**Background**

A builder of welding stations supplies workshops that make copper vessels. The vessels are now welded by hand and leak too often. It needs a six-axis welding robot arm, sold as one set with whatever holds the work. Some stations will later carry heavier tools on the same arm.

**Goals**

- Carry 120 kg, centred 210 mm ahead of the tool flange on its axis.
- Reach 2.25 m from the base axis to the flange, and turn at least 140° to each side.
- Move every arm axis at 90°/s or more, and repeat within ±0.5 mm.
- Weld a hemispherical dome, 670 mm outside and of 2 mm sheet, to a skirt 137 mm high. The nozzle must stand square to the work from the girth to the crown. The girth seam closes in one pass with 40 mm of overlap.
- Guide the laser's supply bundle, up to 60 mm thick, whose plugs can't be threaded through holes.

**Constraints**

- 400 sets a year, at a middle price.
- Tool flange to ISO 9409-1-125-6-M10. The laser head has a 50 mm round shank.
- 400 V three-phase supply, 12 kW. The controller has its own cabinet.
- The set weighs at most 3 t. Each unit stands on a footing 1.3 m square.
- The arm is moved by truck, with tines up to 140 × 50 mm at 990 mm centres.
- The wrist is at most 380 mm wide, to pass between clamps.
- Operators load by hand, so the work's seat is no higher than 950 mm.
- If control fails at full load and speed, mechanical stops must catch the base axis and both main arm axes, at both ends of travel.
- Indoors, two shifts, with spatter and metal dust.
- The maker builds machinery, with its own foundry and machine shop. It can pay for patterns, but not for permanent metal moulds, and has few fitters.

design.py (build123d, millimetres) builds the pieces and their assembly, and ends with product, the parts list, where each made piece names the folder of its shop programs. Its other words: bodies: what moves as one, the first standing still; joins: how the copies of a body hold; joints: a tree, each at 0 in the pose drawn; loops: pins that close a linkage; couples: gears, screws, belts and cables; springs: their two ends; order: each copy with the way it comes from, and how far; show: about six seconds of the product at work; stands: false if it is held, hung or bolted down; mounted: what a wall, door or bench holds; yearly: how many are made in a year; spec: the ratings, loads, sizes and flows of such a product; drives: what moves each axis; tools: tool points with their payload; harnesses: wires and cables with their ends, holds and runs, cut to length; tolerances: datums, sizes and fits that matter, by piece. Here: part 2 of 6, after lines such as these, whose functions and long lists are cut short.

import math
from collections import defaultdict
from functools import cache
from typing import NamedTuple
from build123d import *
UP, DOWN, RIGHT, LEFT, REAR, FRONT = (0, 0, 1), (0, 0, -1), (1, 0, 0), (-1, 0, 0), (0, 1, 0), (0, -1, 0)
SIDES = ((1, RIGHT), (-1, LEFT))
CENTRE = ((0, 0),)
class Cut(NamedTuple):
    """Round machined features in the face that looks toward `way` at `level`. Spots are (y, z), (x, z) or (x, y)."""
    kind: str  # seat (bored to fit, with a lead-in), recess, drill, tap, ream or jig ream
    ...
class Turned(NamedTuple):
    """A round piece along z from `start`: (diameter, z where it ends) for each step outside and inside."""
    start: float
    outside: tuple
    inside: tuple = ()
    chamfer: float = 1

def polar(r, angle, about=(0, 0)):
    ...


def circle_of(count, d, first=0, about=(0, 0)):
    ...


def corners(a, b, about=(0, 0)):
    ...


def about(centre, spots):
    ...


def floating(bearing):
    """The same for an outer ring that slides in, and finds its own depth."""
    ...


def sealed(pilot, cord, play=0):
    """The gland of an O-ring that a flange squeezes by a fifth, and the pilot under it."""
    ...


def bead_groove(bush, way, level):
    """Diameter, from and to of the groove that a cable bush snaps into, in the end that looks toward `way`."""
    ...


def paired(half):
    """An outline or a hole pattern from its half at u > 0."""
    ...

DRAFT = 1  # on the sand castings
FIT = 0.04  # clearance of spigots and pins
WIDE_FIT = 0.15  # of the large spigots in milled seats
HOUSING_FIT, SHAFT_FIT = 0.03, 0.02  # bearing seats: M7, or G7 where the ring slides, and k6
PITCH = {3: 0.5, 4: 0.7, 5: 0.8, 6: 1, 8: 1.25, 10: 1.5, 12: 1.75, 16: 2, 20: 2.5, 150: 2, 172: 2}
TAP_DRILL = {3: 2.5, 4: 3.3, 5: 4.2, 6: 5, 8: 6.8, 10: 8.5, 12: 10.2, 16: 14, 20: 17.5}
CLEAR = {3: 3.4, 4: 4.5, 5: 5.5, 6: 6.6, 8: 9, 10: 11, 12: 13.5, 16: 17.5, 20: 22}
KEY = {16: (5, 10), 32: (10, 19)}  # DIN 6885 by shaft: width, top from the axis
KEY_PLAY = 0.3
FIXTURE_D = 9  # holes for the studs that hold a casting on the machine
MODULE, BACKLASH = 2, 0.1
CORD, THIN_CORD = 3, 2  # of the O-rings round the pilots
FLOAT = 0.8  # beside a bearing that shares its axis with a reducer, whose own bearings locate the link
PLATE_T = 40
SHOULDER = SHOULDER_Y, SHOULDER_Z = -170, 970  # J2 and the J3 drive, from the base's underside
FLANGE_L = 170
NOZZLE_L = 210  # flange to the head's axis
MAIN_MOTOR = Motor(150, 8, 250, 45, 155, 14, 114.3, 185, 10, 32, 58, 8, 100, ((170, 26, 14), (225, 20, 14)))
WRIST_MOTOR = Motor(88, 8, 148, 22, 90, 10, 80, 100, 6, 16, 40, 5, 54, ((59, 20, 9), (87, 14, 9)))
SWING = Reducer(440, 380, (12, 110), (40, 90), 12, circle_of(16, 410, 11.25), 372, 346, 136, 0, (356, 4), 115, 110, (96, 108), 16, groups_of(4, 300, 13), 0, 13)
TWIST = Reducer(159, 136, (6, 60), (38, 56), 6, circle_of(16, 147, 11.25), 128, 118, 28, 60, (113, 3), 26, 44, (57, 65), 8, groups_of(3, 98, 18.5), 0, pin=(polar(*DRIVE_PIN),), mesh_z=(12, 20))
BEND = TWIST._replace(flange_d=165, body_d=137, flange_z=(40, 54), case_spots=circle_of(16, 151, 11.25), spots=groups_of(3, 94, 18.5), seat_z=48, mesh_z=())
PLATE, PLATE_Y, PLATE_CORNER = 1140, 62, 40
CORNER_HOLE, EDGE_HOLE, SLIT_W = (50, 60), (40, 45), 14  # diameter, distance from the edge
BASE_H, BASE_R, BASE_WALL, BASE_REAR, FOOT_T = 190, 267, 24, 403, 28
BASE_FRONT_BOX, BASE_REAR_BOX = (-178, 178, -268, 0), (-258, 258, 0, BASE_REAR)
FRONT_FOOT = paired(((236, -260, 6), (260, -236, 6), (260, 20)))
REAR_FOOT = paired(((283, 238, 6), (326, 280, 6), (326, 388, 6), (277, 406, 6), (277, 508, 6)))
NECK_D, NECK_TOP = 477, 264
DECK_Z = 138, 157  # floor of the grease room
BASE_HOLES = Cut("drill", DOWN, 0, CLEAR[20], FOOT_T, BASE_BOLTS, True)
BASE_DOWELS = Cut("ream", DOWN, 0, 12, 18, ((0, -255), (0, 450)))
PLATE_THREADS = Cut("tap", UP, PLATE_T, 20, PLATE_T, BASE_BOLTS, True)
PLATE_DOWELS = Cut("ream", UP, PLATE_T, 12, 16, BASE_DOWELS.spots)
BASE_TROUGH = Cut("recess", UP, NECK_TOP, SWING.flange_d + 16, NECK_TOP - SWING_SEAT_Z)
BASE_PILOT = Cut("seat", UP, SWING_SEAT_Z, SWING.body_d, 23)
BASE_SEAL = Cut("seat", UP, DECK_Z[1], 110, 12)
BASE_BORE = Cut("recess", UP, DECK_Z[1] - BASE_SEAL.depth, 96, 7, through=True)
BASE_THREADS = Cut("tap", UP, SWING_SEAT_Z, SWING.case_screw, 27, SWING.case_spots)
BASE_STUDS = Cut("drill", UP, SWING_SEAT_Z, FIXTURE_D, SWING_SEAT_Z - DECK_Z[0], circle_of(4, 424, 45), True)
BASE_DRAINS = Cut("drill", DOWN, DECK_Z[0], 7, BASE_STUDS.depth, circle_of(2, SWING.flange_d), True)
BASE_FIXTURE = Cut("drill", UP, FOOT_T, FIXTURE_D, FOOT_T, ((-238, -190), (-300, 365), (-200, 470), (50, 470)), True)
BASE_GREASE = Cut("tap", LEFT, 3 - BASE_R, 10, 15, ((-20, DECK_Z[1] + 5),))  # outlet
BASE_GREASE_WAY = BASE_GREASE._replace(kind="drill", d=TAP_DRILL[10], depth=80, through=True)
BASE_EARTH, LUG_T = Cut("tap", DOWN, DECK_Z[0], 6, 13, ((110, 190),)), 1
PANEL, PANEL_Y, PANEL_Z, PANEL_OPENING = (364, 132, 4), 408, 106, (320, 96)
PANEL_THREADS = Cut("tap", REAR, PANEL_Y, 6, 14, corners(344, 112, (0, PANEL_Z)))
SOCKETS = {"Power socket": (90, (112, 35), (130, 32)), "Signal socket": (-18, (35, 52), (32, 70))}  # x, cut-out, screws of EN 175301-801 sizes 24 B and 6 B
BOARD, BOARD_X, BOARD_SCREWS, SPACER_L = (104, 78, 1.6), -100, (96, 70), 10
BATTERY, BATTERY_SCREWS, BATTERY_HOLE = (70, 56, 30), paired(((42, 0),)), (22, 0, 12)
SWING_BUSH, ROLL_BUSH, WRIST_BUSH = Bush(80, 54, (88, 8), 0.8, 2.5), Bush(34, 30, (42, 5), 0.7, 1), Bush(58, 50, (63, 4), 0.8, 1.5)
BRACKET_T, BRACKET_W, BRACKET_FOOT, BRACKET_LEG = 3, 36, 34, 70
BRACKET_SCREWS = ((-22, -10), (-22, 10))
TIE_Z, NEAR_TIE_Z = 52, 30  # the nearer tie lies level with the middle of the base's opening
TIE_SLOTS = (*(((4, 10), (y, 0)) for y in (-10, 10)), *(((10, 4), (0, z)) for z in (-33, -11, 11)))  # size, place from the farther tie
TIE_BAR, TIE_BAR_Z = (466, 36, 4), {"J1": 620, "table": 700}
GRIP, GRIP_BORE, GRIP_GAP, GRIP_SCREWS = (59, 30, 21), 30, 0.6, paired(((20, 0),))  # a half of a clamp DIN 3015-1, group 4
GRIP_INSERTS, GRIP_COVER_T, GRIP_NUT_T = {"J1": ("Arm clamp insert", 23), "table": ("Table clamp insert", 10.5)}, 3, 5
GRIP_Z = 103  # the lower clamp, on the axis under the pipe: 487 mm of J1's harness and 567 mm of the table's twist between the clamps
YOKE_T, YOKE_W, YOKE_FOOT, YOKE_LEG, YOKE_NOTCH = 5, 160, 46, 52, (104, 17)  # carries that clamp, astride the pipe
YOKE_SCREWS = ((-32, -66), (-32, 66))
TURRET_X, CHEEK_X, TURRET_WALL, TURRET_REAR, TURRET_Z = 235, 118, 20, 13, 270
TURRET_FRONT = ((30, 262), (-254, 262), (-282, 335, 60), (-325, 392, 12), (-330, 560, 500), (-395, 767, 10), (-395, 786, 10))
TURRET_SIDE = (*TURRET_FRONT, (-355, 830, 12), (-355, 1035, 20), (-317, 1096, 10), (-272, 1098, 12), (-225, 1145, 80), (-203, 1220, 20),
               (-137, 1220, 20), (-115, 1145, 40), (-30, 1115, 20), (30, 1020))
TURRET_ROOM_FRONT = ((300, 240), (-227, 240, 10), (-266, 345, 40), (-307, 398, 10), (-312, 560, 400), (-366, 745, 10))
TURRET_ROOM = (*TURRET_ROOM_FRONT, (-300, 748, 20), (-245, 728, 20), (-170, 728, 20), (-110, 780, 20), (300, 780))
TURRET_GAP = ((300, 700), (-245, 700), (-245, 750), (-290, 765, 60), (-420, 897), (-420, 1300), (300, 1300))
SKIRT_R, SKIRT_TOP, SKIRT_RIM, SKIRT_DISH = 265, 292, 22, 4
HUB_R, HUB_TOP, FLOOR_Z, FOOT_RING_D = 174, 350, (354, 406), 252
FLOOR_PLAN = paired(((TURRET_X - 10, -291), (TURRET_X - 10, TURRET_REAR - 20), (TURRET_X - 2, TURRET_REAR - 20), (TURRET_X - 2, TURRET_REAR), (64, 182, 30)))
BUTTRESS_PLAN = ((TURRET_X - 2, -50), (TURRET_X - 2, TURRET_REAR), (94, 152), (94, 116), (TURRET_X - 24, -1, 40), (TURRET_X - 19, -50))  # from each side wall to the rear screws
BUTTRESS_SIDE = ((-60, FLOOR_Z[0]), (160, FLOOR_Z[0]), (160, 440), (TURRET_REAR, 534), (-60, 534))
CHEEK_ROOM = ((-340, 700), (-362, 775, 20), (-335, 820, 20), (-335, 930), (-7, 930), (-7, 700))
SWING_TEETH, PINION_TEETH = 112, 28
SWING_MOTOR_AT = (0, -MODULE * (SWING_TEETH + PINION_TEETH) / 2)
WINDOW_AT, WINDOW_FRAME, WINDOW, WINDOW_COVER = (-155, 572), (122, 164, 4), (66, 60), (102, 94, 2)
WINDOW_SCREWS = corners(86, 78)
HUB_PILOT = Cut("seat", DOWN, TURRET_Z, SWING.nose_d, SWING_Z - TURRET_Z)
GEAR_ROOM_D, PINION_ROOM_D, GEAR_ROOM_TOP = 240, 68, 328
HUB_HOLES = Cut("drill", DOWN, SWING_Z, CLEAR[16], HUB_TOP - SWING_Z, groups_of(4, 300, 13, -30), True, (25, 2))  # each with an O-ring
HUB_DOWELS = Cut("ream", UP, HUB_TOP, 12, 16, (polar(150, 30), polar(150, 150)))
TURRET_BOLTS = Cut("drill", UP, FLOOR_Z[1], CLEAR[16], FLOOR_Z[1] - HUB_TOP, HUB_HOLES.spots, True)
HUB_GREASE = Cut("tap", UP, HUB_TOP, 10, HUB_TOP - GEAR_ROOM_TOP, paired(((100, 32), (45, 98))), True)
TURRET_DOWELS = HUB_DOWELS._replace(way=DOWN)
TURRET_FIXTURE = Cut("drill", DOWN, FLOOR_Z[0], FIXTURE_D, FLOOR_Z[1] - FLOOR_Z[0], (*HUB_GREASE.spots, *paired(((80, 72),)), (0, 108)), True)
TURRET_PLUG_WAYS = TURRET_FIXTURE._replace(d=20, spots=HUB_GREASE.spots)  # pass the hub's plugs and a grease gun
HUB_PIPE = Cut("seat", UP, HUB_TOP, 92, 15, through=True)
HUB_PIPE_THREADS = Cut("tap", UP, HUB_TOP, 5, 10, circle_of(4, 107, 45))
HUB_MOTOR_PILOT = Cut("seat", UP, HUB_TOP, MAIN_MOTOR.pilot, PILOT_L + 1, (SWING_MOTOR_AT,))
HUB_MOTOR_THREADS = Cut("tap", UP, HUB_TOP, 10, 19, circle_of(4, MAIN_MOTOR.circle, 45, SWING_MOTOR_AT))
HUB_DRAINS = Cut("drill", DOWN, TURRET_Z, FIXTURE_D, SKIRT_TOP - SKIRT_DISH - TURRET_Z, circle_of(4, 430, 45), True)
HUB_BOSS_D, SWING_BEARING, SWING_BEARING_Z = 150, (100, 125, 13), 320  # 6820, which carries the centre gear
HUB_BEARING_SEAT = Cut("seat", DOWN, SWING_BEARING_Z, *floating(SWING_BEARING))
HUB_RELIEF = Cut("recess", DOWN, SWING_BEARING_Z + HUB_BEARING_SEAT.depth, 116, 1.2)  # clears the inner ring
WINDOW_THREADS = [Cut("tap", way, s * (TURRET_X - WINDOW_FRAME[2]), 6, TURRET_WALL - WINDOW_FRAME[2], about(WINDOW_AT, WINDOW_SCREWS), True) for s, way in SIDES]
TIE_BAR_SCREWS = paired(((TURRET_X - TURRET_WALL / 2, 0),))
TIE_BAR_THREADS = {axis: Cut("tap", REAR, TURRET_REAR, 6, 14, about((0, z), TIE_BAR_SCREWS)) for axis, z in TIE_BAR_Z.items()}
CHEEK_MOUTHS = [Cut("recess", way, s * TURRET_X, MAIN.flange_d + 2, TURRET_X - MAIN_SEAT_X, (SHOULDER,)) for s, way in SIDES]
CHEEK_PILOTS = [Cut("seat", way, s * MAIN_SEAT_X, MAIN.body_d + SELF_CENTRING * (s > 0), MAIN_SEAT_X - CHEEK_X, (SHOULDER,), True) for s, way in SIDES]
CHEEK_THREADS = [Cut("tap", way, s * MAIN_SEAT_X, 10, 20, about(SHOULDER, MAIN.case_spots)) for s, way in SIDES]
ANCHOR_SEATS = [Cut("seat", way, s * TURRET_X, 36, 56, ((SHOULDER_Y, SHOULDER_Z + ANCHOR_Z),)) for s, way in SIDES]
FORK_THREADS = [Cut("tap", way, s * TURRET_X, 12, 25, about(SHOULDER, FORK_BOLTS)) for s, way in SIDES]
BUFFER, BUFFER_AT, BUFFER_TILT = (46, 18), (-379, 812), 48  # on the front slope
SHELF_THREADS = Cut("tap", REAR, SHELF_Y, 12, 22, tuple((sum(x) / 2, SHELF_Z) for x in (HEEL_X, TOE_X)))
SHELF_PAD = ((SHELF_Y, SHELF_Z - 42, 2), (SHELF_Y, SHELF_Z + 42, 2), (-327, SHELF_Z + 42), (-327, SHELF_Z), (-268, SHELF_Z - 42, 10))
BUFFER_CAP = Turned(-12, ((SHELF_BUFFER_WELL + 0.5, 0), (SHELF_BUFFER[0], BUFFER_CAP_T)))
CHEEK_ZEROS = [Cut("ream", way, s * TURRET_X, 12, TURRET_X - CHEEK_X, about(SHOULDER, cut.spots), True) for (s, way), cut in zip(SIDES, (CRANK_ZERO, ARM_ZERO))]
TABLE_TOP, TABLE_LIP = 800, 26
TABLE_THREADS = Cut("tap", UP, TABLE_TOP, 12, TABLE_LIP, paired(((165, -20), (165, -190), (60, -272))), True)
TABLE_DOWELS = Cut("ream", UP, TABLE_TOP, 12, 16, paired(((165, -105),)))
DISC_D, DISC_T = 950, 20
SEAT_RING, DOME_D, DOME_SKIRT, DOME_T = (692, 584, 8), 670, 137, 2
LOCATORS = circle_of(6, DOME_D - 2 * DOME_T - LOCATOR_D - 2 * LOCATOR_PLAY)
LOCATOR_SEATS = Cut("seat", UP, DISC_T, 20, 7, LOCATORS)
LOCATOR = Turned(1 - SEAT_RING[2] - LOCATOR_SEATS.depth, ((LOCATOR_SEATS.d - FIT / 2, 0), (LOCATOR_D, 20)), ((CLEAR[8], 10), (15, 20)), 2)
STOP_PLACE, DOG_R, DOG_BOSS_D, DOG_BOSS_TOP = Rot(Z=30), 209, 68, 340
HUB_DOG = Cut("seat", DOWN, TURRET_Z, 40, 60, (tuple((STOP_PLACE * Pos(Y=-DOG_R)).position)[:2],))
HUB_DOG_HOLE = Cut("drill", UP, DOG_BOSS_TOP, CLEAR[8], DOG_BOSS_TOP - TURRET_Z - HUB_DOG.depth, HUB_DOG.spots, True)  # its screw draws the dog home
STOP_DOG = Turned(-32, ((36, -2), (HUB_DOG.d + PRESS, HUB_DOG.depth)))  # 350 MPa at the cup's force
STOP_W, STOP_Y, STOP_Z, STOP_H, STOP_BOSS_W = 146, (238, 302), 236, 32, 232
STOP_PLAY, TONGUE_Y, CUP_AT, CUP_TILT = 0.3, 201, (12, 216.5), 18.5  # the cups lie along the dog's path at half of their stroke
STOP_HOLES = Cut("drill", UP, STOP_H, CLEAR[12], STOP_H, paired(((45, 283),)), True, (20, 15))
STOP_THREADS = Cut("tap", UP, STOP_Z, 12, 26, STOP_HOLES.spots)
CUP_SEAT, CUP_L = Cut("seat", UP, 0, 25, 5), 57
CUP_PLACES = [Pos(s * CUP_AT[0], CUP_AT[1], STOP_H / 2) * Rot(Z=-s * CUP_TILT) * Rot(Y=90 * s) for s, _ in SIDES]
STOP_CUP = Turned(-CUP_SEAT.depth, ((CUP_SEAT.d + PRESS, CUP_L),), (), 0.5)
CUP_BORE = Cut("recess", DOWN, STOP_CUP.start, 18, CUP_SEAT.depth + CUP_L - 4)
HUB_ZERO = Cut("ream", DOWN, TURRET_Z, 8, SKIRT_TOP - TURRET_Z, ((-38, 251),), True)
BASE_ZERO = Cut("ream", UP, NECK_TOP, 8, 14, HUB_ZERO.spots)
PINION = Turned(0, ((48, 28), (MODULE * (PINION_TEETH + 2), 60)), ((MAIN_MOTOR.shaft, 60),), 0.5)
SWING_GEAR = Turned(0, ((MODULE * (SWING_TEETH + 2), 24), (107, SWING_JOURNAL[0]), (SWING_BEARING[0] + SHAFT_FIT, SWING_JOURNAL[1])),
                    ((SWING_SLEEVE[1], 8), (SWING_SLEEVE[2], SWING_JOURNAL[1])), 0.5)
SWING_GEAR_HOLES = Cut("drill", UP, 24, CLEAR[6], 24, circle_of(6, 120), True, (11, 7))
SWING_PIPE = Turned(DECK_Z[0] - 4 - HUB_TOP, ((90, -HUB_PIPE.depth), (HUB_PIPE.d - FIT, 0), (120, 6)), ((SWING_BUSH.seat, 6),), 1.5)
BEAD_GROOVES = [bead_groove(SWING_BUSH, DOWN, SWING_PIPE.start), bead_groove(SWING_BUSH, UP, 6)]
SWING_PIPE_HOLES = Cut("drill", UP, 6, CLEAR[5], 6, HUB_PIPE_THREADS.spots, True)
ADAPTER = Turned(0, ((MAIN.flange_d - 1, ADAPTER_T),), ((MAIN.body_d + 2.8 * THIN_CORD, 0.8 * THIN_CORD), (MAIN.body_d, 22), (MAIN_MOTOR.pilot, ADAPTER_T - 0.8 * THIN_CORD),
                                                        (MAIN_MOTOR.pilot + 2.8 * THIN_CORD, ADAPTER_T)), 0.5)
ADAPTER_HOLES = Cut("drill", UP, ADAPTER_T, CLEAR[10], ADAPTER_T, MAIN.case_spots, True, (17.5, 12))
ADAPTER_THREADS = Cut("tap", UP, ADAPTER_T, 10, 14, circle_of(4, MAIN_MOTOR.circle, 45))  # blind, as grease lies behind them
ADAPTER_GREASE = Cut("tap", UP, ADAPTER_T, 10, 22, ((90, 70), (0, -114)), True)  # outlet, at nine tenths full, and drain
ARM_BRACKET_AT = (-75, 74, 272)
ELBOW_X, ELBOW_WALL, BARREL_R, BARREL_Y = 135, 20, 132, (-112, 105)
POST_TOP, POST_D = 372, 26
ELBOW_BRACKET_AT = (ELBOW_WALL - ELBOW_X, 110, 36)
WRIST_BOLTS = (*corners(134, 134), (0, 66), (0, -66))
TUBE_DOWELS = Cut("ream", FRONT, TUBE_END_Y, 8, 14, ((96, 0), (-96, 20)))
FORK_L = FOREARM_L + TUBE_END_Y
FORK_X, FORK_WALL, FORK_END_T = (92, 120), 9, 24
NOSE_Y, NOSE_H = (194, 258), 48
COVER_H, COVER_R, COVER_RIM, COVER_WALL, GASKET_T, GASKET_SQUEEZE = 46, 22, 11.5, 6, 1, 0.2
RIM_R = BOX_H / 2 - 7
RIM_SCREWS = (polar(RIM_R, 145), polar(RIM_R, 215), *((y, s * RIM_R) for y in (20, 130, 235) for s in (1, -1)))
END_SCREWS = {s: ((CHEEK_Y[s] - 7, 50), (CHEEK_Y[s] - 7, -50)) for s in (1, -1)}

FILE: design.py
COVER_SEAT, COVER_LOW_SEAT = 29, 5
COVER_THREADS = [Cut("tap", way, s * FORK_X[1], 4, 12, RIM_SCREWS + END_SCREWS[s]) for s, way in SIDES]
BEND_TEETH = 30, 60, 36  # pinion, idlers, wheel
IDLER_Y = tuple(MODULE * (BEND_TEETH[2] + k * BEND_TEETH[1]) / 2 for k in (1, 3))
BEND_MOTOR_AT = (IDLER_Y[1] + MODULE * (BEND_TEETH[0] + BEND_TEETH[1]) / 2, 0)
BEND_OUTPUT_X, GEAR_X, GEAR_W = 66, 134, 16
BEND_SEAT_X = BEND_OUTPUT_X + BEND.flange_z[0]
BEND_MOUTH = Cut("recess", RIGHT, FORK_X[1], BEND.flange_d + 1, FORK_X[1] - BEND_SEAT_X)
BEND_PILOT = Cut("seat", RIGHT, BEND_SEAT_X, BEND.body_d, BEND_SEAT_X - FORK_X[0], through=True)
BEND_THREADS = Cut("tap", RIGHT, BEND_SEAT_X, 6, BEND_PILOT.depth, BEND.case_spots, True)
PLATE_SEAT = Cut("seat", RIGHT, FORK_X[1], 146, 12, (BEND_MOTOR_AT,))
BEND_MOTOR_X = FORK_X[1] - PLATE_SEAT.depth
MOTOR_WAY = Cut("recess", RIGHT, BEND_MOTOR_X, 121, BEND_MOTOR_X - FORK_X[0], (BEND_MOTOR_AT,), True)
MOTOR_PLATE = Turned(0, ((PLATE_SEAT.d - WIDE_FIT, PLATE_SEAT.depth),), ((WRIST_MOTOR.pilot, PLATE_SEAT.depth),))
MOTOR_PLATE_HOLES = Cut("drill", UP, PLATE_SEAT.depth, CLEAR[5], PLATE_SEAT.depth, circle_of(4, 132), True, (9.5, 6))
MOTOR_PLATE_THREADS = Cut("tap", UP, PLATE_SEAT.depth, 6, PLATE_SEAT.depth, circle_of(4, WRIST_MOTOR.circle, 45), True)
PLATE_SEAT_THREADS = Cut("tap", RIGHT, BEND_MOTOR_X, 5, MOTOR_WAY.depth, about(BEND_MOTOR_AT, MOTOR_PLATE_HOLES.spots), True)
STUD_SEATS = Cut("ream", RIGHT, FORK_X[1], 16, 6, tuple((y, 0) for y in IDLER_Y))
STUD_THREADS = Cut("tap", RIGHT, FORK_X[1], 8, FORK_X[1] - FORK_X[0], STUD_SEATS.spots, True)
IDLER_BEARING, IDLER_WASHER, IDLER_CLIP = (17, 40, 12), (8.4, 22, 2), (34.5, 42.5, 1.75)  # 6203; DIN 472 40
IDLER_STUD = Turned(-5, ((STUD_SEATS.d - FIT / 2, 0), (26, 12), (22, 16), (IDLER_BEARING[0] + SHAFT_FIT / 2, 27.7)), ((CLEAR[8], 27.7),), 0.5)
IDLER_GROOVE = (IDLER_CLIP[1], 2 + IDLER_BEARING[2], 2.1 + IDLER_BEARING[2] + IDLER_CLIP[2])
BEND_PINION = Turned(0, ((28, GEAR_X - BEND_MOTOR_X), (MODULE * (BEND_TEETH[0] + 2), GEAR_X + GEAR_W - BEND_MOTOR_X)), ((16, GEAR_X + GEAR_W - BEND_MOTOR_X),), 0.5)
IDLER = Turned(0, ((MODULE * (BEND_TEETH[1] + 2), GEAR_W), (54, GEAR_W + 4)), ((35, 2), (IDLER_BEARING[1] - HOUSING_FIT / 2, GEAR_W + 4)), 0.5)
INPUT_BEARING, INPUT_BEARING_X = (15, 32, 9), GEAR_X + GEAR_W + 2  # a 6002 at each end of the J5 input shaft
BEND_WHEEL = Turned(0, ((MODULE * (BEND_TEETH[2] + 2), GEAR_W), (20, INPUT_BEARING_X - GEAR_X)), ((16, INPUT_BEARING_X - GEAR_X),), 0.5)
COVER_X, COVER_BOSS_D = FORK_X[1] + GASKET_T - GASKET_SQUEEZE, 48
COVER_BEARING_SEAT = Cut("seat", DOWN, INPUT_BEARING_X - COVER_X, *floating(INPUT_BEARING))
COVER_RELIEF = Cut("recess", DOWN, COVER_BEARING_SEAT.level + COVER_BEARING_SEAT.depth, 25, 0.6)  # clears the inner ring
CHEEK_DOWELS = Cut("ream", RIGHT, FORK_X[1], 4, 7, ((75, RIM_R), (300, -RIM_R)))
COVER_DOWELS = CHEEK_DOWELS._replace(way=DOWN, level=0)
FORK_BEARING = (90, 125, 18)  # 6918
FORK_BEARING_SEAT = Cut("seat", LEFT, -FORK_X[1], FORK_BEARING[1] + 0.3, FORK_BEARING[2] + FLOAT)  # retaining compound sets round the ring where the reducer holds it
FORK_BORE = Cut("recess", LEFT, FORK_BEARING_SEAT.depth - FORK_X[1], 116, FORK_X[1] - FORK_X[0] - FORK_BEARING_SEAT.depth, through=True)
FORK_ZERO = Cut("ream", LEFT, -FORK_X[1], 8, FORK_X[1] - FORK_X[0], ((-50, 54),), True)
FORK_WINDOW, FORK_OPENING = (232, 312, -32, 32), (-36, 78, -44, 44)  # cable ways
FORK_END_THREADS = Cut("tap", REAR, FORK_L, 10, FORK_END_T, WRIST_BOLTS, True)
FORK_DOWELS = Cut("ream", REAR, FORK_L, 8, 12, TUBE_DOWELS.spots)
FORK_FIXTURE = Cut("drill", FRONT, NOSE_Y[0], 6.6, FORK_WALL, ((-20, 0), (60, 0)), True)
FORK_BRACKET_AT = (-29, FORK_L + BRACKET_T, 0)
BODY_X, BODY_Z, BODY_Y, BODY_EAR_R, TAIL_D, TAIL_Y = 88, 86, -98, 76, 138, 122
MOTOR_ROOM, LEAD_CHANNEL = (-57, 47, -47, 47), (-76, 0, -10, 10)  # the leads ride in the channel as the motor slides in
FLANGE_T = 22
TWIST_OUTPUT_Y = FLANGE_T - FLANGE_L
TWIST_ADAPTER = Turned(0, ((TWIST.flange_d - FIT, 19),), ((TWIST.body_d, 10), (WRIST_MOTOR.pilot, 19)))
TWIST_MOTOR_Y = TWIST_OUTPUT_Y + TWIST.flange_z[1] + 19
TWIST_HUB_D = TWIST.bore - 1  # the input gear hangs on the motor's shaft, and turns clear of the carrier's bore
TWIST_SCREWS = tuple(p for p in TWIST.case_spots if abs(p[1]) > 20)  # clear of the J5 seats
TWIST_ADAPTER_HOLES = Cut("drill", UP, 19, CLEAR[6], 19, TWIST_SCREWS, True)
TWIST_ADAPTER_THREADS = Cut("tap", UP, 19, 6, 9, MOTOR_PLATE_THREADS.spots, True)
BODY_MOUTH = Cut("seat", FRONT, BODY_Y, TWIST.flange_d, TWIST_MOTOR_Y - BODY_Y)
BODY_MOUTH_THREADS = Cut("tap", FRONT, TWIST_MOTOR_Y, 6, 15, TWIST_SCREWS)
BODY_MOTOR_WAY = Cut("recess", FRONT, TWIST_MOTOR_Y, MOTOR_WAY.d, WRIST_MOTOR.flange_t + 8)  # round the motor's flange and screws
TWIST_GREASE = Cut("tap", REAR, TWIST.flange_d / 2, 6, (TWIST.flange_d - TWIST.body_d) / 2, ((0, 6.5),), True)  # inlet, under the adapter
BODY_GREASE_WAY = Cut("drill", DOWN, -BODY_Z, 10, BODY_Z - TWIST.flange_d / 2, about((0, TWIST_OUTPUT_Y + TWIST.flange_z[1]), TWIST_GREASE.spots), True)
BODY_POCKET = Cut("recess", RIGHT, BODY_X, BEND.body_d + 3, BODY_X - BEND_OUTPUT_X - 4)
BODY_PILOT = Cut("seat", RIGHT, BEND_OUTPUT_X + 4, BEND.nose_d, 4)
BODY_THREADS = Cut("tap", RIGHT, BEND_OUTPUT_X, 8, 14, BEND.spots)
BODY_PIN = Cut("ream", RIGHT, BEND_OUTPUT_X, 8, 12, BEND.pin)
BODY_BEARING_SEAT = Cut("seat", RIGHT, BEND_OUTPUT_X, *floating(INPUT_BEARING))
BODY_RELIEF = COVER_RELIEF._replace(way=RIGHT, level=BEND_OUTPUT_X - BODY_BEARING_SEAT.depth)
BODY_ZEROS = Cut("ream", LEFT, -BODY_X, 8, 12, FORK_ZERO.spots), Cut("jig ream", DOWN, -BODY_Z, 8, 12, ((0, -60),))  # of J5 and J6
BODY_TRUNNION_SEAT = Cut("seat", LEFT, -BODY_X, FORK_BEARING[0], 5)
BODY_CABLE_BORE = Cut("recess", LEFT, 5 - BODY_X, 60, BODY_X - 5 + MOTOR_ROOM[0], through=True)
BODY_TRUNNION_THREADS = Cut("tap", LEFT, 5 - BODY_X, 6, 14, circle_of(6, 76, 30))
BODY_FIXTURE = Cut("drill", RIGHT, BODY_X, FIXTURE_D, 2 * BODY_X, ((-44, 71), (-44, -71)), True)
WRIST_TRUNNION = Turned(0, ((FORK_BEARING[0] - FIT / 2, 19), (FORK_BEARING[0] + SHAFT_FIT, 37), (99, 41)), ((WRIST_BUSH.seat, 41),))
WRIST_GROOVE = bead_groove(WRIST_BUSH, UP, WRIST_TRUNNION.outside[-1][1])
WRIST_TRUNNION_HOLES = Cut("drill", UP, 41, CLEAR[6], 41, BODY_TRUNNION_THREADS.spots, True, (11, 7))
# J6's leads cross J5 in a flat spiral under the cable cover, from a clip on the trunnion to one on the cheek; a third keeps their tail under it.
TRUNNION_CLIP_THREAD = Cut("tap", UP, WRIST_TRUNNION_HOLES.level, 5, 12, ((38, 0),))
CHEEK_CLIP_THREADS = Cut("tap", LEFT, -FORK_X[1], 5, 12, ((94, 58), (150, -4)))
TOOL_FLANGE = Turned(-FLANGE_T, ((160, -3), (144, 0), (TWIST.recess_d - FIT, 3)), ((80, 8 - FLANGE_T), (0, -1), (52, 3)))  # ISO 9409-1-125-6-M10
TOOL_THREADS = Cut("tap", DOWN, -FLANGE_T, 10, 14, circle_of(6, 125, 30))  # blind, as the reducer's O-ring seals behind them
TOOL_PIN = Cut("ream", DOWN, -FLANGE_T, 10, 10, ((62.5, 0),))
FLANGE_HOLES = Cut("drill", DOWN, -FLANGE_T, CLEAR[8], FLANGE_T, TWIST.spots, True, (14, 10))
FLANGE_PIN = Cut("ream", UP, 0, 8, 12, TWIST.pin)
FLANGE_ZERO = Cut("jig ream", REAR, 80, 8, 7, ((0, -12),))
OUTLET_PLACE, FLANGE_GREASE = Rot(Z=120), Cut("tap", RIGHT, 80, 6, 8, ((0, -8.5),))  # outlet of J6
FLANGE_GREASE_WAYS = FLANGE_GREASE._replace(kind="drill", d=TAP_DRILL[6], depth=57), Cut("drill", UP, -1, 7, 9, ((22, 0),))

# ---- Tool bracket and laser head
TOOL_PLATE, TOOL_SPIGOT = (146, 122, 14), (80 - FIT, 5)
TOOL_ARM_W, TOOL_ARM_H, HOLDER_D, HOLDER_H, SHANK_D = 64, 92, 96, 68, 50
TOOL_ARM_L = NOZZLE_L - TOOL_PLATE[2]
TOOL_PLATE_HOLES = Cut("drill", UP, 0, CLEAR[10], TOOL_PLATE[2], tuple(p for p in TOOL_THREADS.spots if abs(p[0]) > 1), True)
TOOL_PLATE_PINS = Cut("ream", UP, 0, 10, TOOL_PLATE[2], paired(TOOL_PIN.spots), True)
TOOL_ARM_THREADS = Cut("tap", REAR, TOOL_ARM_L, 8, 22, corners(44, 68))
TOOL_ARM_HOLES = Cut("drill", UP, TOOL_SPIGOT[1], CLEAR[8], TOOL_PLATE[2] + TOOL_SPIGOT[1], TOOL_ARM_THREADS.spots, True, (15, 13.5))
HOLDER_BORE = Cut("seat", UP, TOOL_ARM_H / 2, SHANK_D, HOLDER_H, through=True)
HOLDER_THREADS = Cut("tap", LEFT, -HOLDER_D / 2, 8, (HOLDER_D - SHANK_D) / 2 + 1, ((0, 28), (0, -4)), True)

# ---- Cable guide, from the elbow
GUIDE_PLATE, GUIDE_PLATE_Y = (130, 325, 10), -25
GUIDE_ROD, GUIDE_Y = (35, 3), (-895, 735)
CLAMP_Y, RING_Y = (-140, 100), (-855, -295, 495)
CLAMP_FOOT, CLAMP_FOOT_L, CLAMP_T, CLAMP_AXIS, CLAMP_R, CLAMP_EAR, CLAMP_SLIT = (88, 10), 66, 32, 42, 27, (30, 84), 3
CLAMP_HOLES = Cut("drill", DOWN, 0, CLEAR[8], CLAMP_FOOT[1], corners(70, 48), True)
CLAMP_SCREW_HOLE = Cut("drill", RIGHT, CLAMP_EAR[0] / 2, CLEAR[6], CLAMP_EAR[0] / 2, ((0, 75),), True)
CLAMP_THREAD = Cut("tap", RIGHT, -CLAMP_SLIT / 2, 6, (CLAMP_EAR[0] - CLAMP_SLIT) / 2, CLAMP_SCREW_HOLE.spots, True)
GUIDE_Z = POST_TOP + GUIDE_PLATE[2] + CLAMP_AXIS
RING_PLATE, RING_W, RING_T, RING_BORE, RING_AXIS, RING_LIP = (134, 66, 10), 120, 35, 74, 54, (-68, 8)
RING_EDGE = 1
RING_THREADS = Cut("tap", DOWN, 0, 6, 18, paired(((50, 0),)))  # the cap comes off to lay the laser's hose in
RING_HOLES = Cut("drill", DOWN, 0, CLEAR[6], RING_AXIS, RING_THREADS.spots, True)


# ---- Features that the pieces share

def point(way, level, spot=(0, 0)):
    u, v = spot
    return Vector(level, u, v) if way[0] else Vector(u, level, v) if way[1] else Vector(u, v, level)


def at(way, level=0, spot=(0, 0), spin=0):
    """The place of a round piece whose z looks toward `way`."""
    return Plane(point(way, level, spot), REAR if way[0] else RIGHT, way).location * Rot(Z=spin)


def places(cut, above=0):
    """A place in each hole of a pattern: on the counterbore's floor, or `above` the face."""
    return [at(cut.way, cut.level, spot) * Pos(Z=above - (cut.head[1] if cut.head else 0)) for spot in cut.spots]


def outline(points):
    """A polygon through (u, v), or (u, v, corner radius)."""
    with BuildSketch() as sketch:
        flat = [p[:2] for p in points]
        Polygon(*(flat if winding(points) > 0 else flat[::-1]), align=None)
        for u, v, r in (p for p in points if len(p) == 3):
            fillet(sketch.vertices().sort_by_distance((u, v, 0))[0], r)
    return sketch.sketch


def winding(points):
    return math.copysign(1, sum(a[0] * b[1] - b[0] * a[1] for a, b in zip(points, (*points[1:], points[0]))))


def grown(points, by):
    """The same outline, moved outward all round."""
    turn, out = winding(points), []
    for before, p, after in zip((points[-1], *points), points, (*points[1:], points[0])):
        a, b = (Vector(p[:2]) - Vector(before[:2])).normalized(), (Vector(after[:2]) - Vector(p[:2])).normalized()
        shift = Vector(a.Y + b.Y, -a.X - b.X) * (turn * by / (1 + a.dot(b)))
        out.append((p[0] + shift.X, p[1] + shift.Y, *(max(r + by * math.copysign(1, a.cross(b).Z * turn), 3) for r in p[2:])))
    return out


def oblong(u0, u1, v0, v1, r=0):
    return outline([(*p, r) if r else p for p in ((u0, v0), (u1, v0), (u1, v1), (u0, v1))])


def centred(w, h, r=0, on=(0, 0)):
    return oblong(on[0] - w / 2, on[0] + w / 2, on[1] - h / 2, on[1] + h / 2, r)


def discs(d, spots=CENTRE):
    with BuildSketch() as sketch:
        with Locations(*spots):
            Circle(d / 2)
    return sketch.sketch


def polygon(across, sides):
    """A regular polygon with a flat toward +u."""
    return outline(circle_of(sides, across / math.cos(math.pi / sides), 180 / sides))


def pad(axis, sketch, start, end, mode=Mode.ADD, draft=0):
    """Extrudes a sketch along X, Y or Z; with draft it narrows from `start`."""
    plane, way = {"X": (Plane.YZ.offset(start), RIGHT), "Y": (Plane.XZ.offset(-start), REAR), "Z": (Plane.XY.offset(start), UP)}[axis]
    along = Vector(way) * math.copysign(1, end - start)
    body = extrude(plane * sketch, abs(end - start), dir=along, mode=Mode.PRIVATE)
    if draft:
        walls = lambda solid: [f for f in solid.faces() if abs(f.normal_at().dot(along)) < 0.5]
        body = Part([solid.draft(walls(solid), Plane(plane.origin, z_dir=along), draft) for solid in body.solids()])
    if mode != Mode.PRIVATE:
        add(body, mode=mode)
    return body


def pocket(axis, sketch, start, end, draft=0):
    return pad(axis, sketch, start, end, Mode.SUBTRACT, draft)


def parted(axis, sketch, start, end, parting=0):
    """A body with draft to both sides of the mould's parting."""
    pad(axis, sketch, parting, start, draft=DRAFT)
    pad(axis, sketch, parting, end, draft=DRAFT)


def at_parting(points, depth):
    """The outline at the parting that has narrowed to `points` at that depth."""
    return outline(grown(points, depth * math.tan(math.radians(DRAFT))))


def trim(way, level):
    """Takes off all that lies beyond a plane."""
    split(bisect_by=Plane(point(way, level), z_dir=way), keep=Keep.BOTTOM)


def spun(points, mode=Mode.ADD):
    """Revolves (r, z) points about z."""
    return revolve(Plane.XZ * outline(points), Axis.Z, mode=mode)


def stepped(start, steps, chamfer, sign):
    """(r, z) along the outside (sign 1) or the inside (-1) of a turned piece, with a chamfer on each edge."""
    points, z0 = [], start
    for k, (d, z1) in enumerate(steps):
        before = sign * (d - steps[k - 1][0]) / 2 if k else math.inf
        after = sign * (d - steps[k + 1][0]) / 2 if k + 1 < len(steps) else math.inf
        c0, c1 = (min(chamfer, rise / 2, (z1 - z0) / 3) if d and rise > 0.5 else 0 for rise in (before, after))
        points += [(d / 2 - sign * c0, z0), (d / 2, z0 + c0), (d / 2, z1 - c1), (d / 2 - sign * c1, z1)]
        z0 = z1
    return [p for k, p in enumerate(points) if not k or p != points[k - 1]]


def contours(piece):
    inside = piece.inside or ((0, piece.outside[-1][1]),)
    return stepped(piece.start, piece.outside, piece.chamfer, 1), stepped(piece.start, inside, piece.chamfer, -1)


def turn(piece):
    outside, inside = contours(piece)
    spun(outside + inside[::-1])


def sleeve(bore, d, z0, z1, mode=Mode.ADD):
    spun(((bore / 2, z0), (d / 2, z0), (d / 2, z1), (bore / 2, z1)), mode)


def lead_in(cut):
    return {"seat": 1, "ream": 0.4}.get(cut.kind, 0)


def pilot_drill(cut):
    """Diameter and depth of the drill that goes ahead of a tap or reamer."""
    if cut.kind == "tap":
        return TAP_DRILL[cut.d], cut.depth + 2 * PITCH[cut.d]
    return cut.d - 0.3, cut.depth + 1


def machine(*cuts, place=Pos()):
    """Bores, drills and taps the piece that is being built."""
    for cut in cuts:
        r, lead, floor = cut.d / 2, lead_in(cut), -cut.depth - cut.through
        if cut.head:
            wall = [(cut.head[0] / 2, 0), (cut.head[0] / 2, -cut.head[1]), (r, -cut.head[1])]
        else:
            wall = [(r + lead, 0), (r, -lead)] if lead else [(r, 0)]
        end = [(r, floor), (0, floor)]
        if cut.kind in ("tap", "ream") and not cut.through:
            d, depth = pilot_drill(cut)
            end = [(r, floor), (d / 2, floor), (d / 2, -depth), (0, -depth - d / 2 * math.tan(math.radians(20)))]
        elif cut.kind == "drill" and not cut.through:
            end = [(r, floor), (0, floor - r * math.tan(math.radians(20)))]
        tool = spun([(0, 0), *wall, *end], Mode.PRIVATE)
        add([place * at(cut.way, cut.level, spot) * tool for spot in cut.spots], mode=Mode.SUBTRACT)


def cut_teeth(count, z0, z1):
    """Involute teeth of 20 degrees, with a tooth on +x."""
    pitch_r = MODULE * count / 2
    base_r, root_r, tip_r = pitch_r * math.cos(math.radians(20)), pitch_r - 1.25 * MODULE, pitch_r + 1.1 * MODULE

    def half_tooth(r):
        involute = lambda angle: math.tan(angle) - angle
        return math.degrees((math.pi * MODULE / 2 - BACKLASH) / (2 * pitch_r) + involute(math.radians(20)) - involute(math.acos(min(base_r / r, 1))))

    radii = (root_r, pitch_r - 0.2 * MODULE, tip_r)
    with BuildSketch() as gaps:
        with BuildLine():
            near = [polar(r, half_tooth(r)) for r in radii]
            far = [polar(r, 360 / count - half_tooth(r)) for r in radii]
            ThreePointArc(*near)
            ThreePointArc(*far)
            Line(near[0], far[0])
            Line(near[2], far[2])
        make_face()
    gap = pad("Z", gaps.sketch, z0, z1, Mode.PRIVATE)
    with PolarLocations(0, count):
        add(gap, mode=Mode.SUBTRACT)


def keyway(shaft, z0, z1):
    w, top = KEY[shaft]
    pocket("Z", oblong(0, top + KEY_PLAY, -w / 2, w / 2), z0, z1)


def key(shaft, z0, z1):
    w, top = KEY[shaft]
    pad("Z", oblong(0, top, 0.01 - w / 2, w / 2 - 0.01), z0, z1)


def bracket_place(origin, leg, foot):
    """A cable bracket with its heel at `origin`, its leg along `leg` and its foot along `foot`."""
    return Plane(origin, -Vector(foot), leg).location


def bracket_threads(place, way, level, depth=14, through=False, spots=BRACKET_SCREWS):
    holes = [(place * Pos(*spot)).position for spot in spots]
    return Cut("tap", way, level, 6, depth, tuple((p.Y, p.Z) if way[0] else (p.X, p.Z) if way[1] else (p.X, p.Y) for p in holes), through)


BASE_BRACKET = Rot(Z=25) * bracket_place((20, 195, DECK_Z[0]), DOWN, LEFT)  # beside the driver's way to the lower clamp
YOKE_PLACE = bracket_place((0, -GRIP[2], DECK_Z[0]), DOWN, FRONT)
TURRET_BRACKET = bracket_place((8 - CHEEK_X, TURRET_REAR + BRACKET_T, 806), FRONT, LEFT)
UNDER_BRACKET = bracket_place((10 - CHEEK_X, -50, TURRET_ROOM[-1][1]), DOWN, LEFT)  # keeps the harness out of the way of the arm's horn
CHEEK_BRACKETS = [bracket_place((s * 200, TURRET_REAR, 806), REAR, (-s, 0, 0)) for s, _ in SIDES]
ARM_BRACKET = bracket_place(Vector(ARM_BRACKET_AT) + Vector(0, BRACKET_T, 0), FRONT, UP)
ELBOW_BRACKET = bracket_place(ELBOW_BRACKET_AT, RIGHT, DOWN)
FORK_BRACKET = bracket_place(FORK_BRACKET_AT, FRONT, LEFT)
BASE_BRACKET_THREADS = bracket_threads(BASE_BRACKET, DOWN, DECK_Z[0], 12)
BASE_YOKE_THREADS = bracket_threads(YOKE_PLACE, DOWN, DECK_Z[0], 13, spots=YOKE_SCREWS)
YOKE_THREADS = Cut("tap", RIGHT, 0, 6, YOKE_T, about((0, DECK_Z[0] - GRIP_Z), GRIP_SCREWS), True)
GRIP_NUT_THREADS = Cut("tap", UP, GRIP_NUT_T, 6, GRIP_NUT_T, GRIP_SCREWS, True)
TURRET_BRACKET_THREADS = [bracket_threads(place, REAR, TURRET_REAR) for place in (TURRET_BRACKET, *CHEEK_BRACKETS)]
UNDER_BRACKET_THREADS = bracket_threads(UNDER_BRACKET, DOWN, UNDER_BRACKET.position.Z)
ARM_BRACKET_THREADS = bracket_threads(ARM_BRACKET, REAR, ARM_BRACKET_AT[1], 12)
ELBOW_BRACKET_THREADS = bracket_threads(ELBOW_BRACKET, LEFT, -ELBOW_X, ELBOW_WALL, True)
FORK_BRACKET_THREADS = bracket_threads(FORK_BRACKET, REAR, FORK_L)


# ---- Floor plate, base and J1

@cache
def make_floor_plate():
    half = PLATE / 2
    with BuildPart() as plate:
        with BuildSketch(Plane((0, PLATE_Y, 0))) as plan:
            Rectangle(PLATE, PLATE)
            chamfer(plan.vertices(), PLATE_CORNER)
            for (d, inset), first, stretch in ((CORNER_HOLE, 45, math.sqrt(2)), (EDGE_HOLE, 0, 1)):
                with PolarLocations((half - inset) * stretch, 4, first):
                    Circle(d / 2, mode=Mode.SUBTRACT)
                    Rectangle(2 * inset, SLIT_W, align=(Align.MIN, Align.CENTER), mode=Mode.SUBTRACT)
            with PolarLocations(half, 4):
                Rectangle(2 * SLIT_W, 2 * SLIT_W, rotation=45, mode=Mode.SUBTRACT)
        extrude(amount=PLATE_T)
        machine(PLATE_THREADS, PLATE_DOWELS)
    return plate.part


def base_plan(inset):
    with BuildSketch() as plan:
        Circle(BASE_R - inset)
        for x0, x1, y0, y1 in (BASE_FRONT_BOX, BASE_REAR_BOX):
            add(oblong(x0 + inset, x1 - inset, y0 + inset, y1 - inset))
        fillet([v for v in plan.vertices() if abs(v.Y) > 1], 8)
    return plan.sketch


@cache
def base_room():
    with BuildPart() as room:
        pad("Z", base_plan(BASE_WALL), -1, BASE_H - 18)
        pocket("Z", discs(NECK_D + 20), DECK_Z[0], BASE_H)
        pad("Y", centred(*PANEL_OPENING, 12, (0, PANEL_Z)), BASE_REAR - 2 * BASE_WALL, PANEL_Y + 1)
    return room.part


@cache
def base_casting():
    with BuildPart() as base:
        pad("Z", base_plan(0), 0, BASE_H, draft=DRAFT)
        for foot in (FRONT_FOOT, REAR_FOOT):
            pad("Z", outline(foot), 0, FOOT_T, draft=DRAFT)
        pad("Z", discs(NECK_D), BASE_H, NECK_TOP, draft=DRAFT)
        pad("Z", STOP_PLACE * oblong(-STOP_BOSS_W / 2, STOP_BOSS_W / 2, HUB_R, STOP_Y[1], 10), BASE_H, NECK_TOP, draft=DRAFT)
        pad("Y", oblong(-PANEL[0] / 2 - 4, PANEL[0] / 2 + 4, FOOT_T - 2, PANEL_Z + PANEL[1] / 2 + 4), BASE_REAR - 10, PANEL_Y)
        add(base_room(), mode=Mode.SUBTRACT)
        pocket("Z", discs(SWING.body_d - 4), NECK_TOP, DECK_Z[1], 1.5 * DRAFT)  # grease room
    return base.part


def stop_slot(inset=0):
    return STOP_PLACE * oblong(inset - STOP_W / 2, STOP_W / 2 - inset, HUB_R - 20, STOP_Y[1] + 10)


@cache
def make_base():
    with BuildPart() as base:
        add(base_casting())
        pocket("Z", stop_slot(), STOP_Z, NECK_TOP)
        machine(STOP_THREADS, place=STOP_PLACE)
        machine(BASE_TROUGH, *sealed(BASE_PILOT, CORD), BASE_SEAL, BASE_BORE, BASE_THREADS, BASE_STUDS, BASE_DRAINS, BASE_FIXTURE, BASE_HOLES,
                BASE_DOWELS, BASE_GREASE_WAY, BASE_GREASE, BASE_BRACKET_THREADS, BASE_YOKE_THREADS, BASE_EARTH, PANEL_THREADS, BASE_ZERO)
    return base.part


PANEL_SOCKET_THREADS = Cut("tap", UP, PANEL[2], 4, PANEL[2], tuple(p for x, _, pitch in SOCKETS.values() for p in corners(*pitch, (x, 0))), True)
PANEL_BATTERY_THREADS = Cut("tap", UP, PANEL[2], 4, PANEL[2], about((BOARD_X, 0), BATTERY_SCREWS), True)
PANEL_BOARD_THREADS = Cut("tap", UP, PANEL[2], 3, PANEL[2], corners(*BOARD_SCREWS, (BOARD_X, 0)), True)


@cache
def make_connector_panel():
    with BuildPart() as panel:
        pad("Z", centred(*PANEL[:2], 6), 0, PANEL[2])
        for x, cut_out, _ in SOCKETS.values():
            pocket("Z", centred(*cut_out, 2, (x, 0)), 0, PANEL[2])
        pocket("Z", discs(BATTERY_HOLE[2], about((BOARD_X, 0), (BATTERY_HOLE[:2],))), 0, PANEL[2])
        pocket("Z", discs(7, about((0, -PANEL_Z), PANEL_THREADS.spots)), 0, PANEL[2])
        machine(PANEL_SOCKET_THREADS, PANEL_BATTERY_THREADS, PANEL_BOARD_THREADS)
    return panel.part

@cache
def make_encoder_board():
    with BuildPart() as board:
        pad("Z", centred(*BOARD[:2]), 0, BOARD[2])
        pocket("Z", discs(3.2, corners(*BOARD_SCREWS)), 0, BOARD[2])
    return board.part


@cache
def make_cable_bracket():
    t = BRACKET_T
    with BuildPart() as bracket:
        pad("Y", outline(((-BRACKET_FOOT, 0), (0, 0, 2 * t), (0, BRACKET_LEG), (-t, BRACKET_LEG), (-t, t, t), (-BRACKET_FOOT, t))), -BRACKET_W / 2, BRACKET_W / 2)
        pocket("Z", discs(7, BRACKET_SCREWS), 0, t)
        for size, (y, z) in TIE_SLOTS:
            pocket("X", centred(*size, 1.5, (y, TIE_Z + z)), -t, 0)
    return bracket.part


@cache
def make_clamp_yoke():
    t = YOKE_T
    with BuildPart() as yoke:
        pad("Y", outline(((-YOKE_FOOT, 0), (0, 0, 2 * t), (0, YOKE_LEG), (-t, YOKE_LEG), (-t, t, t), (-YOKE_FOOT, t))), -YOKE_W / 2, YOKE_W / 2)
        pocket("X", centred(YOKE_NOTCH[0], 2 * YOKE_NOTCH[1], t), -YOKE_FOOT, 0)
        pocket("Z", discs(7, YOKE_SCREWS), 0, t)
        machine(YOKE_THREADS)
    return yoke.part


@cache
def make_clamp_nut_plate():
    with BuildPart() as plate:
        pad("Z", centred(*GRIP[:2], 3), 0, GRIP_NUT_T)
        machine(GRIP_NUT_THREADS)
    return plate.part


@cache
def make_window_cover():
    with BuildPart() as cover:
        pad("Z", centred(*WINDOW_COVER[:2], 6), 0, WINDOW_COVER[2])
        pocket("Z", discs(7, WINDOW_SCREWS), 0, WINDOW_COVER[2])
    return cover.part


@cache
def make_tie_bar():
    with BuildPart() as bar:
        pad("Z", centred(*TIE_BAR[:2], 4), 0, TIE_BAR[2])
        pocket("Z", discs(7, TIE_BAR_SCREWS + GRIP_SCREWS), 0, TIE_BAR[2])
    return bar.part


@cache
def make_stop_block():
    half = (STOP_W - STOP_PLAY) / 2
    flank = lambda y: (CUP_AT[0] + (y - CUP_AT[1]) * math.tan(math.radians(CUP_TILT)), y)
    with BuildPart() as block:
        pad("Z", outline(paired(((*flank(TONGUE_Y), 1), (*flank(STOP_Y[0]), 8.2), (half, STOP_Y[0], 3), (half, STOP_Y[1], 3)))), 0, STOP_H)
        machine(STOP_HOLES)
        for place in CUP_PLACES:
            machine(CUP_SEAT, place=place)
    return block.part


@cache
def make_stop_cup():
    with BuildPart() as cup:
        turn(STOP_CUP)
        machine(CUP_BORE)
    return cup.part


@cache
def make_stop_dog():
    with BuildPart() as dog:
        turn(STOP_DOG)
        machine(end_thread(STOP_DOG, UP, 8))
    return dog.part


@cache
def make_j1_centre_gear():
    with BuildPart() as gear:
        turn(SWING_GEAR)
        cut_teeth(SWING_TEETH, 0, SWING_GEAR.outside[0][1])
        machine(SWING_GEAR_HOLES)
    return gear.part


@cache
def make_motor_pinion():
    (_, hub), (_, end) = PINION.outside
    with BuildPart() as pinion:
        turn(PINION)
        cut_teeth(PINION_TEETH, hub, end)
        keyway(MAIN_MOTOR.shaft, 0, end)
    return pinion.part


@cache
def make_j1_cable_pipe():
    with BuildPart() as pipe:
        turn(SWING_PIPE)
        for groove in BEAD_GROOVES:
            sleeve(0, *groove, Mode.SUBTRACT)
        machine(SWING_PIPE_HOLES)
    return pipe.part


def cable_bush(size):
    d, *z = size.neck()
    with BuildPart() as bush:
        turn(size.turned())
        sleeve(d, size.collar[0], *z, Mode.SUBTRACT)
    return bush.part


@cache
def make_cable_bush():
    return cable_bush(SWING_BUSH)


@cache
def make_j4_cable_bush():
    return cable_bush(ROLL_BUSH)


@cache
def make_wrist_cable_bush():
    return cable_bush(WRIST_BUSH)


# ---- Turret and table body

def gear_room():
    with BuildPart() as room:
        pad("Z", discs(GEAR_ROOM_D), TURRET_Z - 1, GEAR_ROOM_TOP)
        pocket("Z", discs(HUB_BOSS_D), SWING_BEARING_Z, GEAR_ROOM_TOP)
        pad("Z", discs(PINION_ROOM_D, (SWING_MOTOR_AT,)), TURRET_Z - 1, HUB_TOP + 5)
    return room.part


@cache
def swing_room(side):
    with BuildPart() as room:
        pad("X", outline(side), TURRET_WALL - TURRET_X, TURRET_X - TURRET_WALL)
        fillet([e for f in room.faces().filter_by(Axis.X) for e in f.edges() if e.center().Y < 299], 8)
    return room.part


@cache
def hub_casting(top=HUB_TOP):
    dish = SKIRT_TOP - SKIRT_DISH
    with BuildPart() as hub:
        spun(((0, TURRET_Z), (SKIRT_R + 0.5, TURRET_Z), (SKIRT_R, SKIRT_TOP, 3), (SKIRT_R - SKIRT_RIM, SKIRT_TOP), (SKIRT_R - SKIRT_RIM - SKIRT_DISH, dish), (0, dish)))
        pad("Z", discs(2 * HUB_R + 4) + centred(166, 184, 20, SWING_MOTOR_AT), dish - 1, top, draft=2 * DRAFT)
        pad("Z", STOP_PLACE * centred(DOG_BOSS_D, 2 * DOG_BOSS_D, 30, (0, DOG_BOSS_D / 2 - DOG_R)), dish - 1, DOG_BOSS_TOP, draft=2 * DRAFT)
        add(gear_room(), mode=Mode.SUBTRACT)
    return hub.part


@cache
def make_swing_hub():
    with BuildPart() as hub:
        add(hub_casting())
        machine(HUB_PILOT, HUB_HOLES, HUB_DOWELS, HUB_GREASE, *sealed(HUB_PIPE, THIN_CORD), HUB_PIPE_THREADS, HUB_MOTOR_PILOT, HUB_MOTOR_THREADS, HUB_DRAINS, HUB_DOG,
                HUB_DOG_HOLE, HUB_BEARING_SEAT, HUB_RELIEF, HUB_ZERO)
    return hub.part


@cache
def buttresses():
    with BuildPart() as ribs:
        for s, _ in SIDES:
            pad("Z", outline([(s * x, *rest) for x, *rest in BUTTRESS_PLAN]), FLOOR_Z[1], TIE_BAR_Z["J1"])
        pad("X", outline(BUTTRESS_SIDE), -TURRET_X, TURRET_X, Mode.INTERSECT)
    return ribs.part


def swing_walls(room_side):
    """What the turret and the table body have in common: the room, the floor that stands on the hub, and the side windows."""
    trim(DOWN, TURRET_Z)
    trim(REAR, TURRET_REAR)
    add(swing_room(room_side), mode=Mode.SUBTRACT)
    pocket("Z", discs(2 * SKIRT_R + 5) + centred(220, 600) + centred(600, 300), TURRET_Z, SKIRT_TOP + 2)
    pad("Z", outline(FLOOR_PLAN), *FLOOR_Z)
    add(buttresses())
    pad("Z", Rot(Z=-90) * (discs(2 * HUB_R - 4) - discs(FOOT_RING_D)), HUB_TOP, FLOOR_Z[0] + 1)
    pocket("Z", centred(166, 166, 10, SWING_MOTOR_AT) + discs(132), HUB_TOP, FLOOR_Z[1])
    for s, _ in SIDES:
        pocket("X", centred(*WINDOW_FRAME[:2], 10, WINDOW_AT), s * TURRET_X, s * (TURRET_X - WINDOW_FRAME[2]), 10)
        pocket("X", centred(*WINDOW, 10, WINDOW_AT), s * TURRET_X, s * (TURRET_X - TURRET_WALL - 1), 3)


SWING_CUTS = (TURRET_BOLTS, TURRET_DOWELS, TURRET_FIXTURE, TURRET_PLUG_WAYS, *WINDOW_THREADS)
BUFFER_PLACE = Pos(0, *BUFFER_AT) * Rot(X=BUFFER_TILT)
BUFFER_THREAD = Cut("tap", UP, 0, 8, 16)


def cheek_rooms():
    return [pad("X", outline(CHEEK_ROOM) - discs(344, (SHOULDER,)), s * (CHEEK_X + 24), s * (TURRET_X - 30), Mode.PRIVATE) for s, _ in SIDES]


@cache
def turret_casting():
    with BuildPart() as turret:
        parted("X", at_parting(TURRET_SIDE, TURRET_X), -TURRET_X, TURRET_X)
        pocket("X", outline(TURRET_GAP), -CHEEK_X, CHEEK_X)
        swing_walls(TURRET_ROOM)
        pad("X", outline(SHELF_PAD), -CHEEK_X, CHEEK_X)
        add(cheek_rooms(), mode=Mode.SUBTRACT)
        with Locations(BUFFER_PLACE):
            Cone(BUFFER[0] / 2 + 4, BUFFER[0] / 2, 4, align=(Align.CENTER, Align.CENTER, Align.MAX))
    return turret.part


@cache
def make_turret():
    with BuildPart() as turret:
        add(turret_casting())
        machine(*SWING_CUTS, TIE_BAR_THREADS["J1"], *CHEEK_MOUTHS, *CHEEK_PILOTS, *CHEEK_THREADS, *ANCHOR_SEATS, *FORK_THREADS, *TURRET_BRACKET_THREADS,
                UNDER_BRACKET_THREADS, SHELF_THREADS, *CHEEK_ZEROS)
        machine(BUFFER_THREAD, place=BUFFER_PLACE)
    return turret.part


TABLE_ROOM = (*TURRET_ROOM_FRONT, (-340, TABLE_TOP - TABLE_LIP, 10), (300, TABLE_TOP - TABLE_LIP))


@cache
def table_body_casting():
    with BuildPart() as body:
        parted("X", at_parting((*TURRET_FRONT, (-355, 830), (30, 830)), TURRET_X), -TURRET_X, TURRET_X)
        trim(UP, TABLE_TOP)
        pocket("Z", oblong(-CHEEK_X, CHEEK_X, -245, 100, 20), TABLE_TOP - TABLE_LIP - 1, TABLE_TOP)
        swing_walls(TABLE_ROOM)
    return body.part


@cache
def make_table_body():
    with BuildPart() as body:
        add(table_body_casting())
        machine(*SWING_CUTS, TIE_BAR_THREADS["table"], TABLE_THREADS, TABLE_DOWELS)
    return body.part


DISC_HOLES = Cut("drill", UP, DISC_T, CLEAR[12], DISC_T, TABLE_THREADS.spots, True)
DISC_THREADS = Cut("tap", UP, DISC_T - LOCATOR_SEATS.depth, 8, DISC_T - LOCATOR_SEATS.depth, LOCATORS, True)
DISC_DOWELS = TABLE_DOWELS._replace(level=DISC_T, depth=DISC_T, through=True)


@cache
def make_table_disc():
    with BuildPart() as disc:
        pad("Z", discs(DISC_D), 0, DISC_T)
        machine(DISC_HOLES, DISC_DOWELS, LOCATOR_SEATS, DISC_THREADS)
    return disc.part


@cache
def make_seat_ring():
    with BuildPart() as ring:
        sleeve(SEAT_RING[1], SEAT_RING[0], 0, SEAT_RING[2])
        pocket("Z", discs(LOCATOR_SEATS.d + 1, LOCATORS), 0, SEAT_RING[2])
    return ring.part


@cache
def make_work_locator():
    with BuildPart() as locator:
        turn(LOCATOR)
    return locator.part


# ---- Shoulder

@cache
def make_buffer_cap():
    with BuildPart() as cap:
        turn(BUFFER_CAP)
    return cap.part


@cache
def make_shoulder_adapter():
    with BuildPart() as adapter:
        turn(ADAPTER)
        machine(ADAPTER_HOLES, ADAPTER_THREADS, ADAPTER_GREASE)
    return adapter.part


def spacer_outline():
    return centred(MAIN_MOTOR.flange, MAIN_MOTOR.flange, 10)
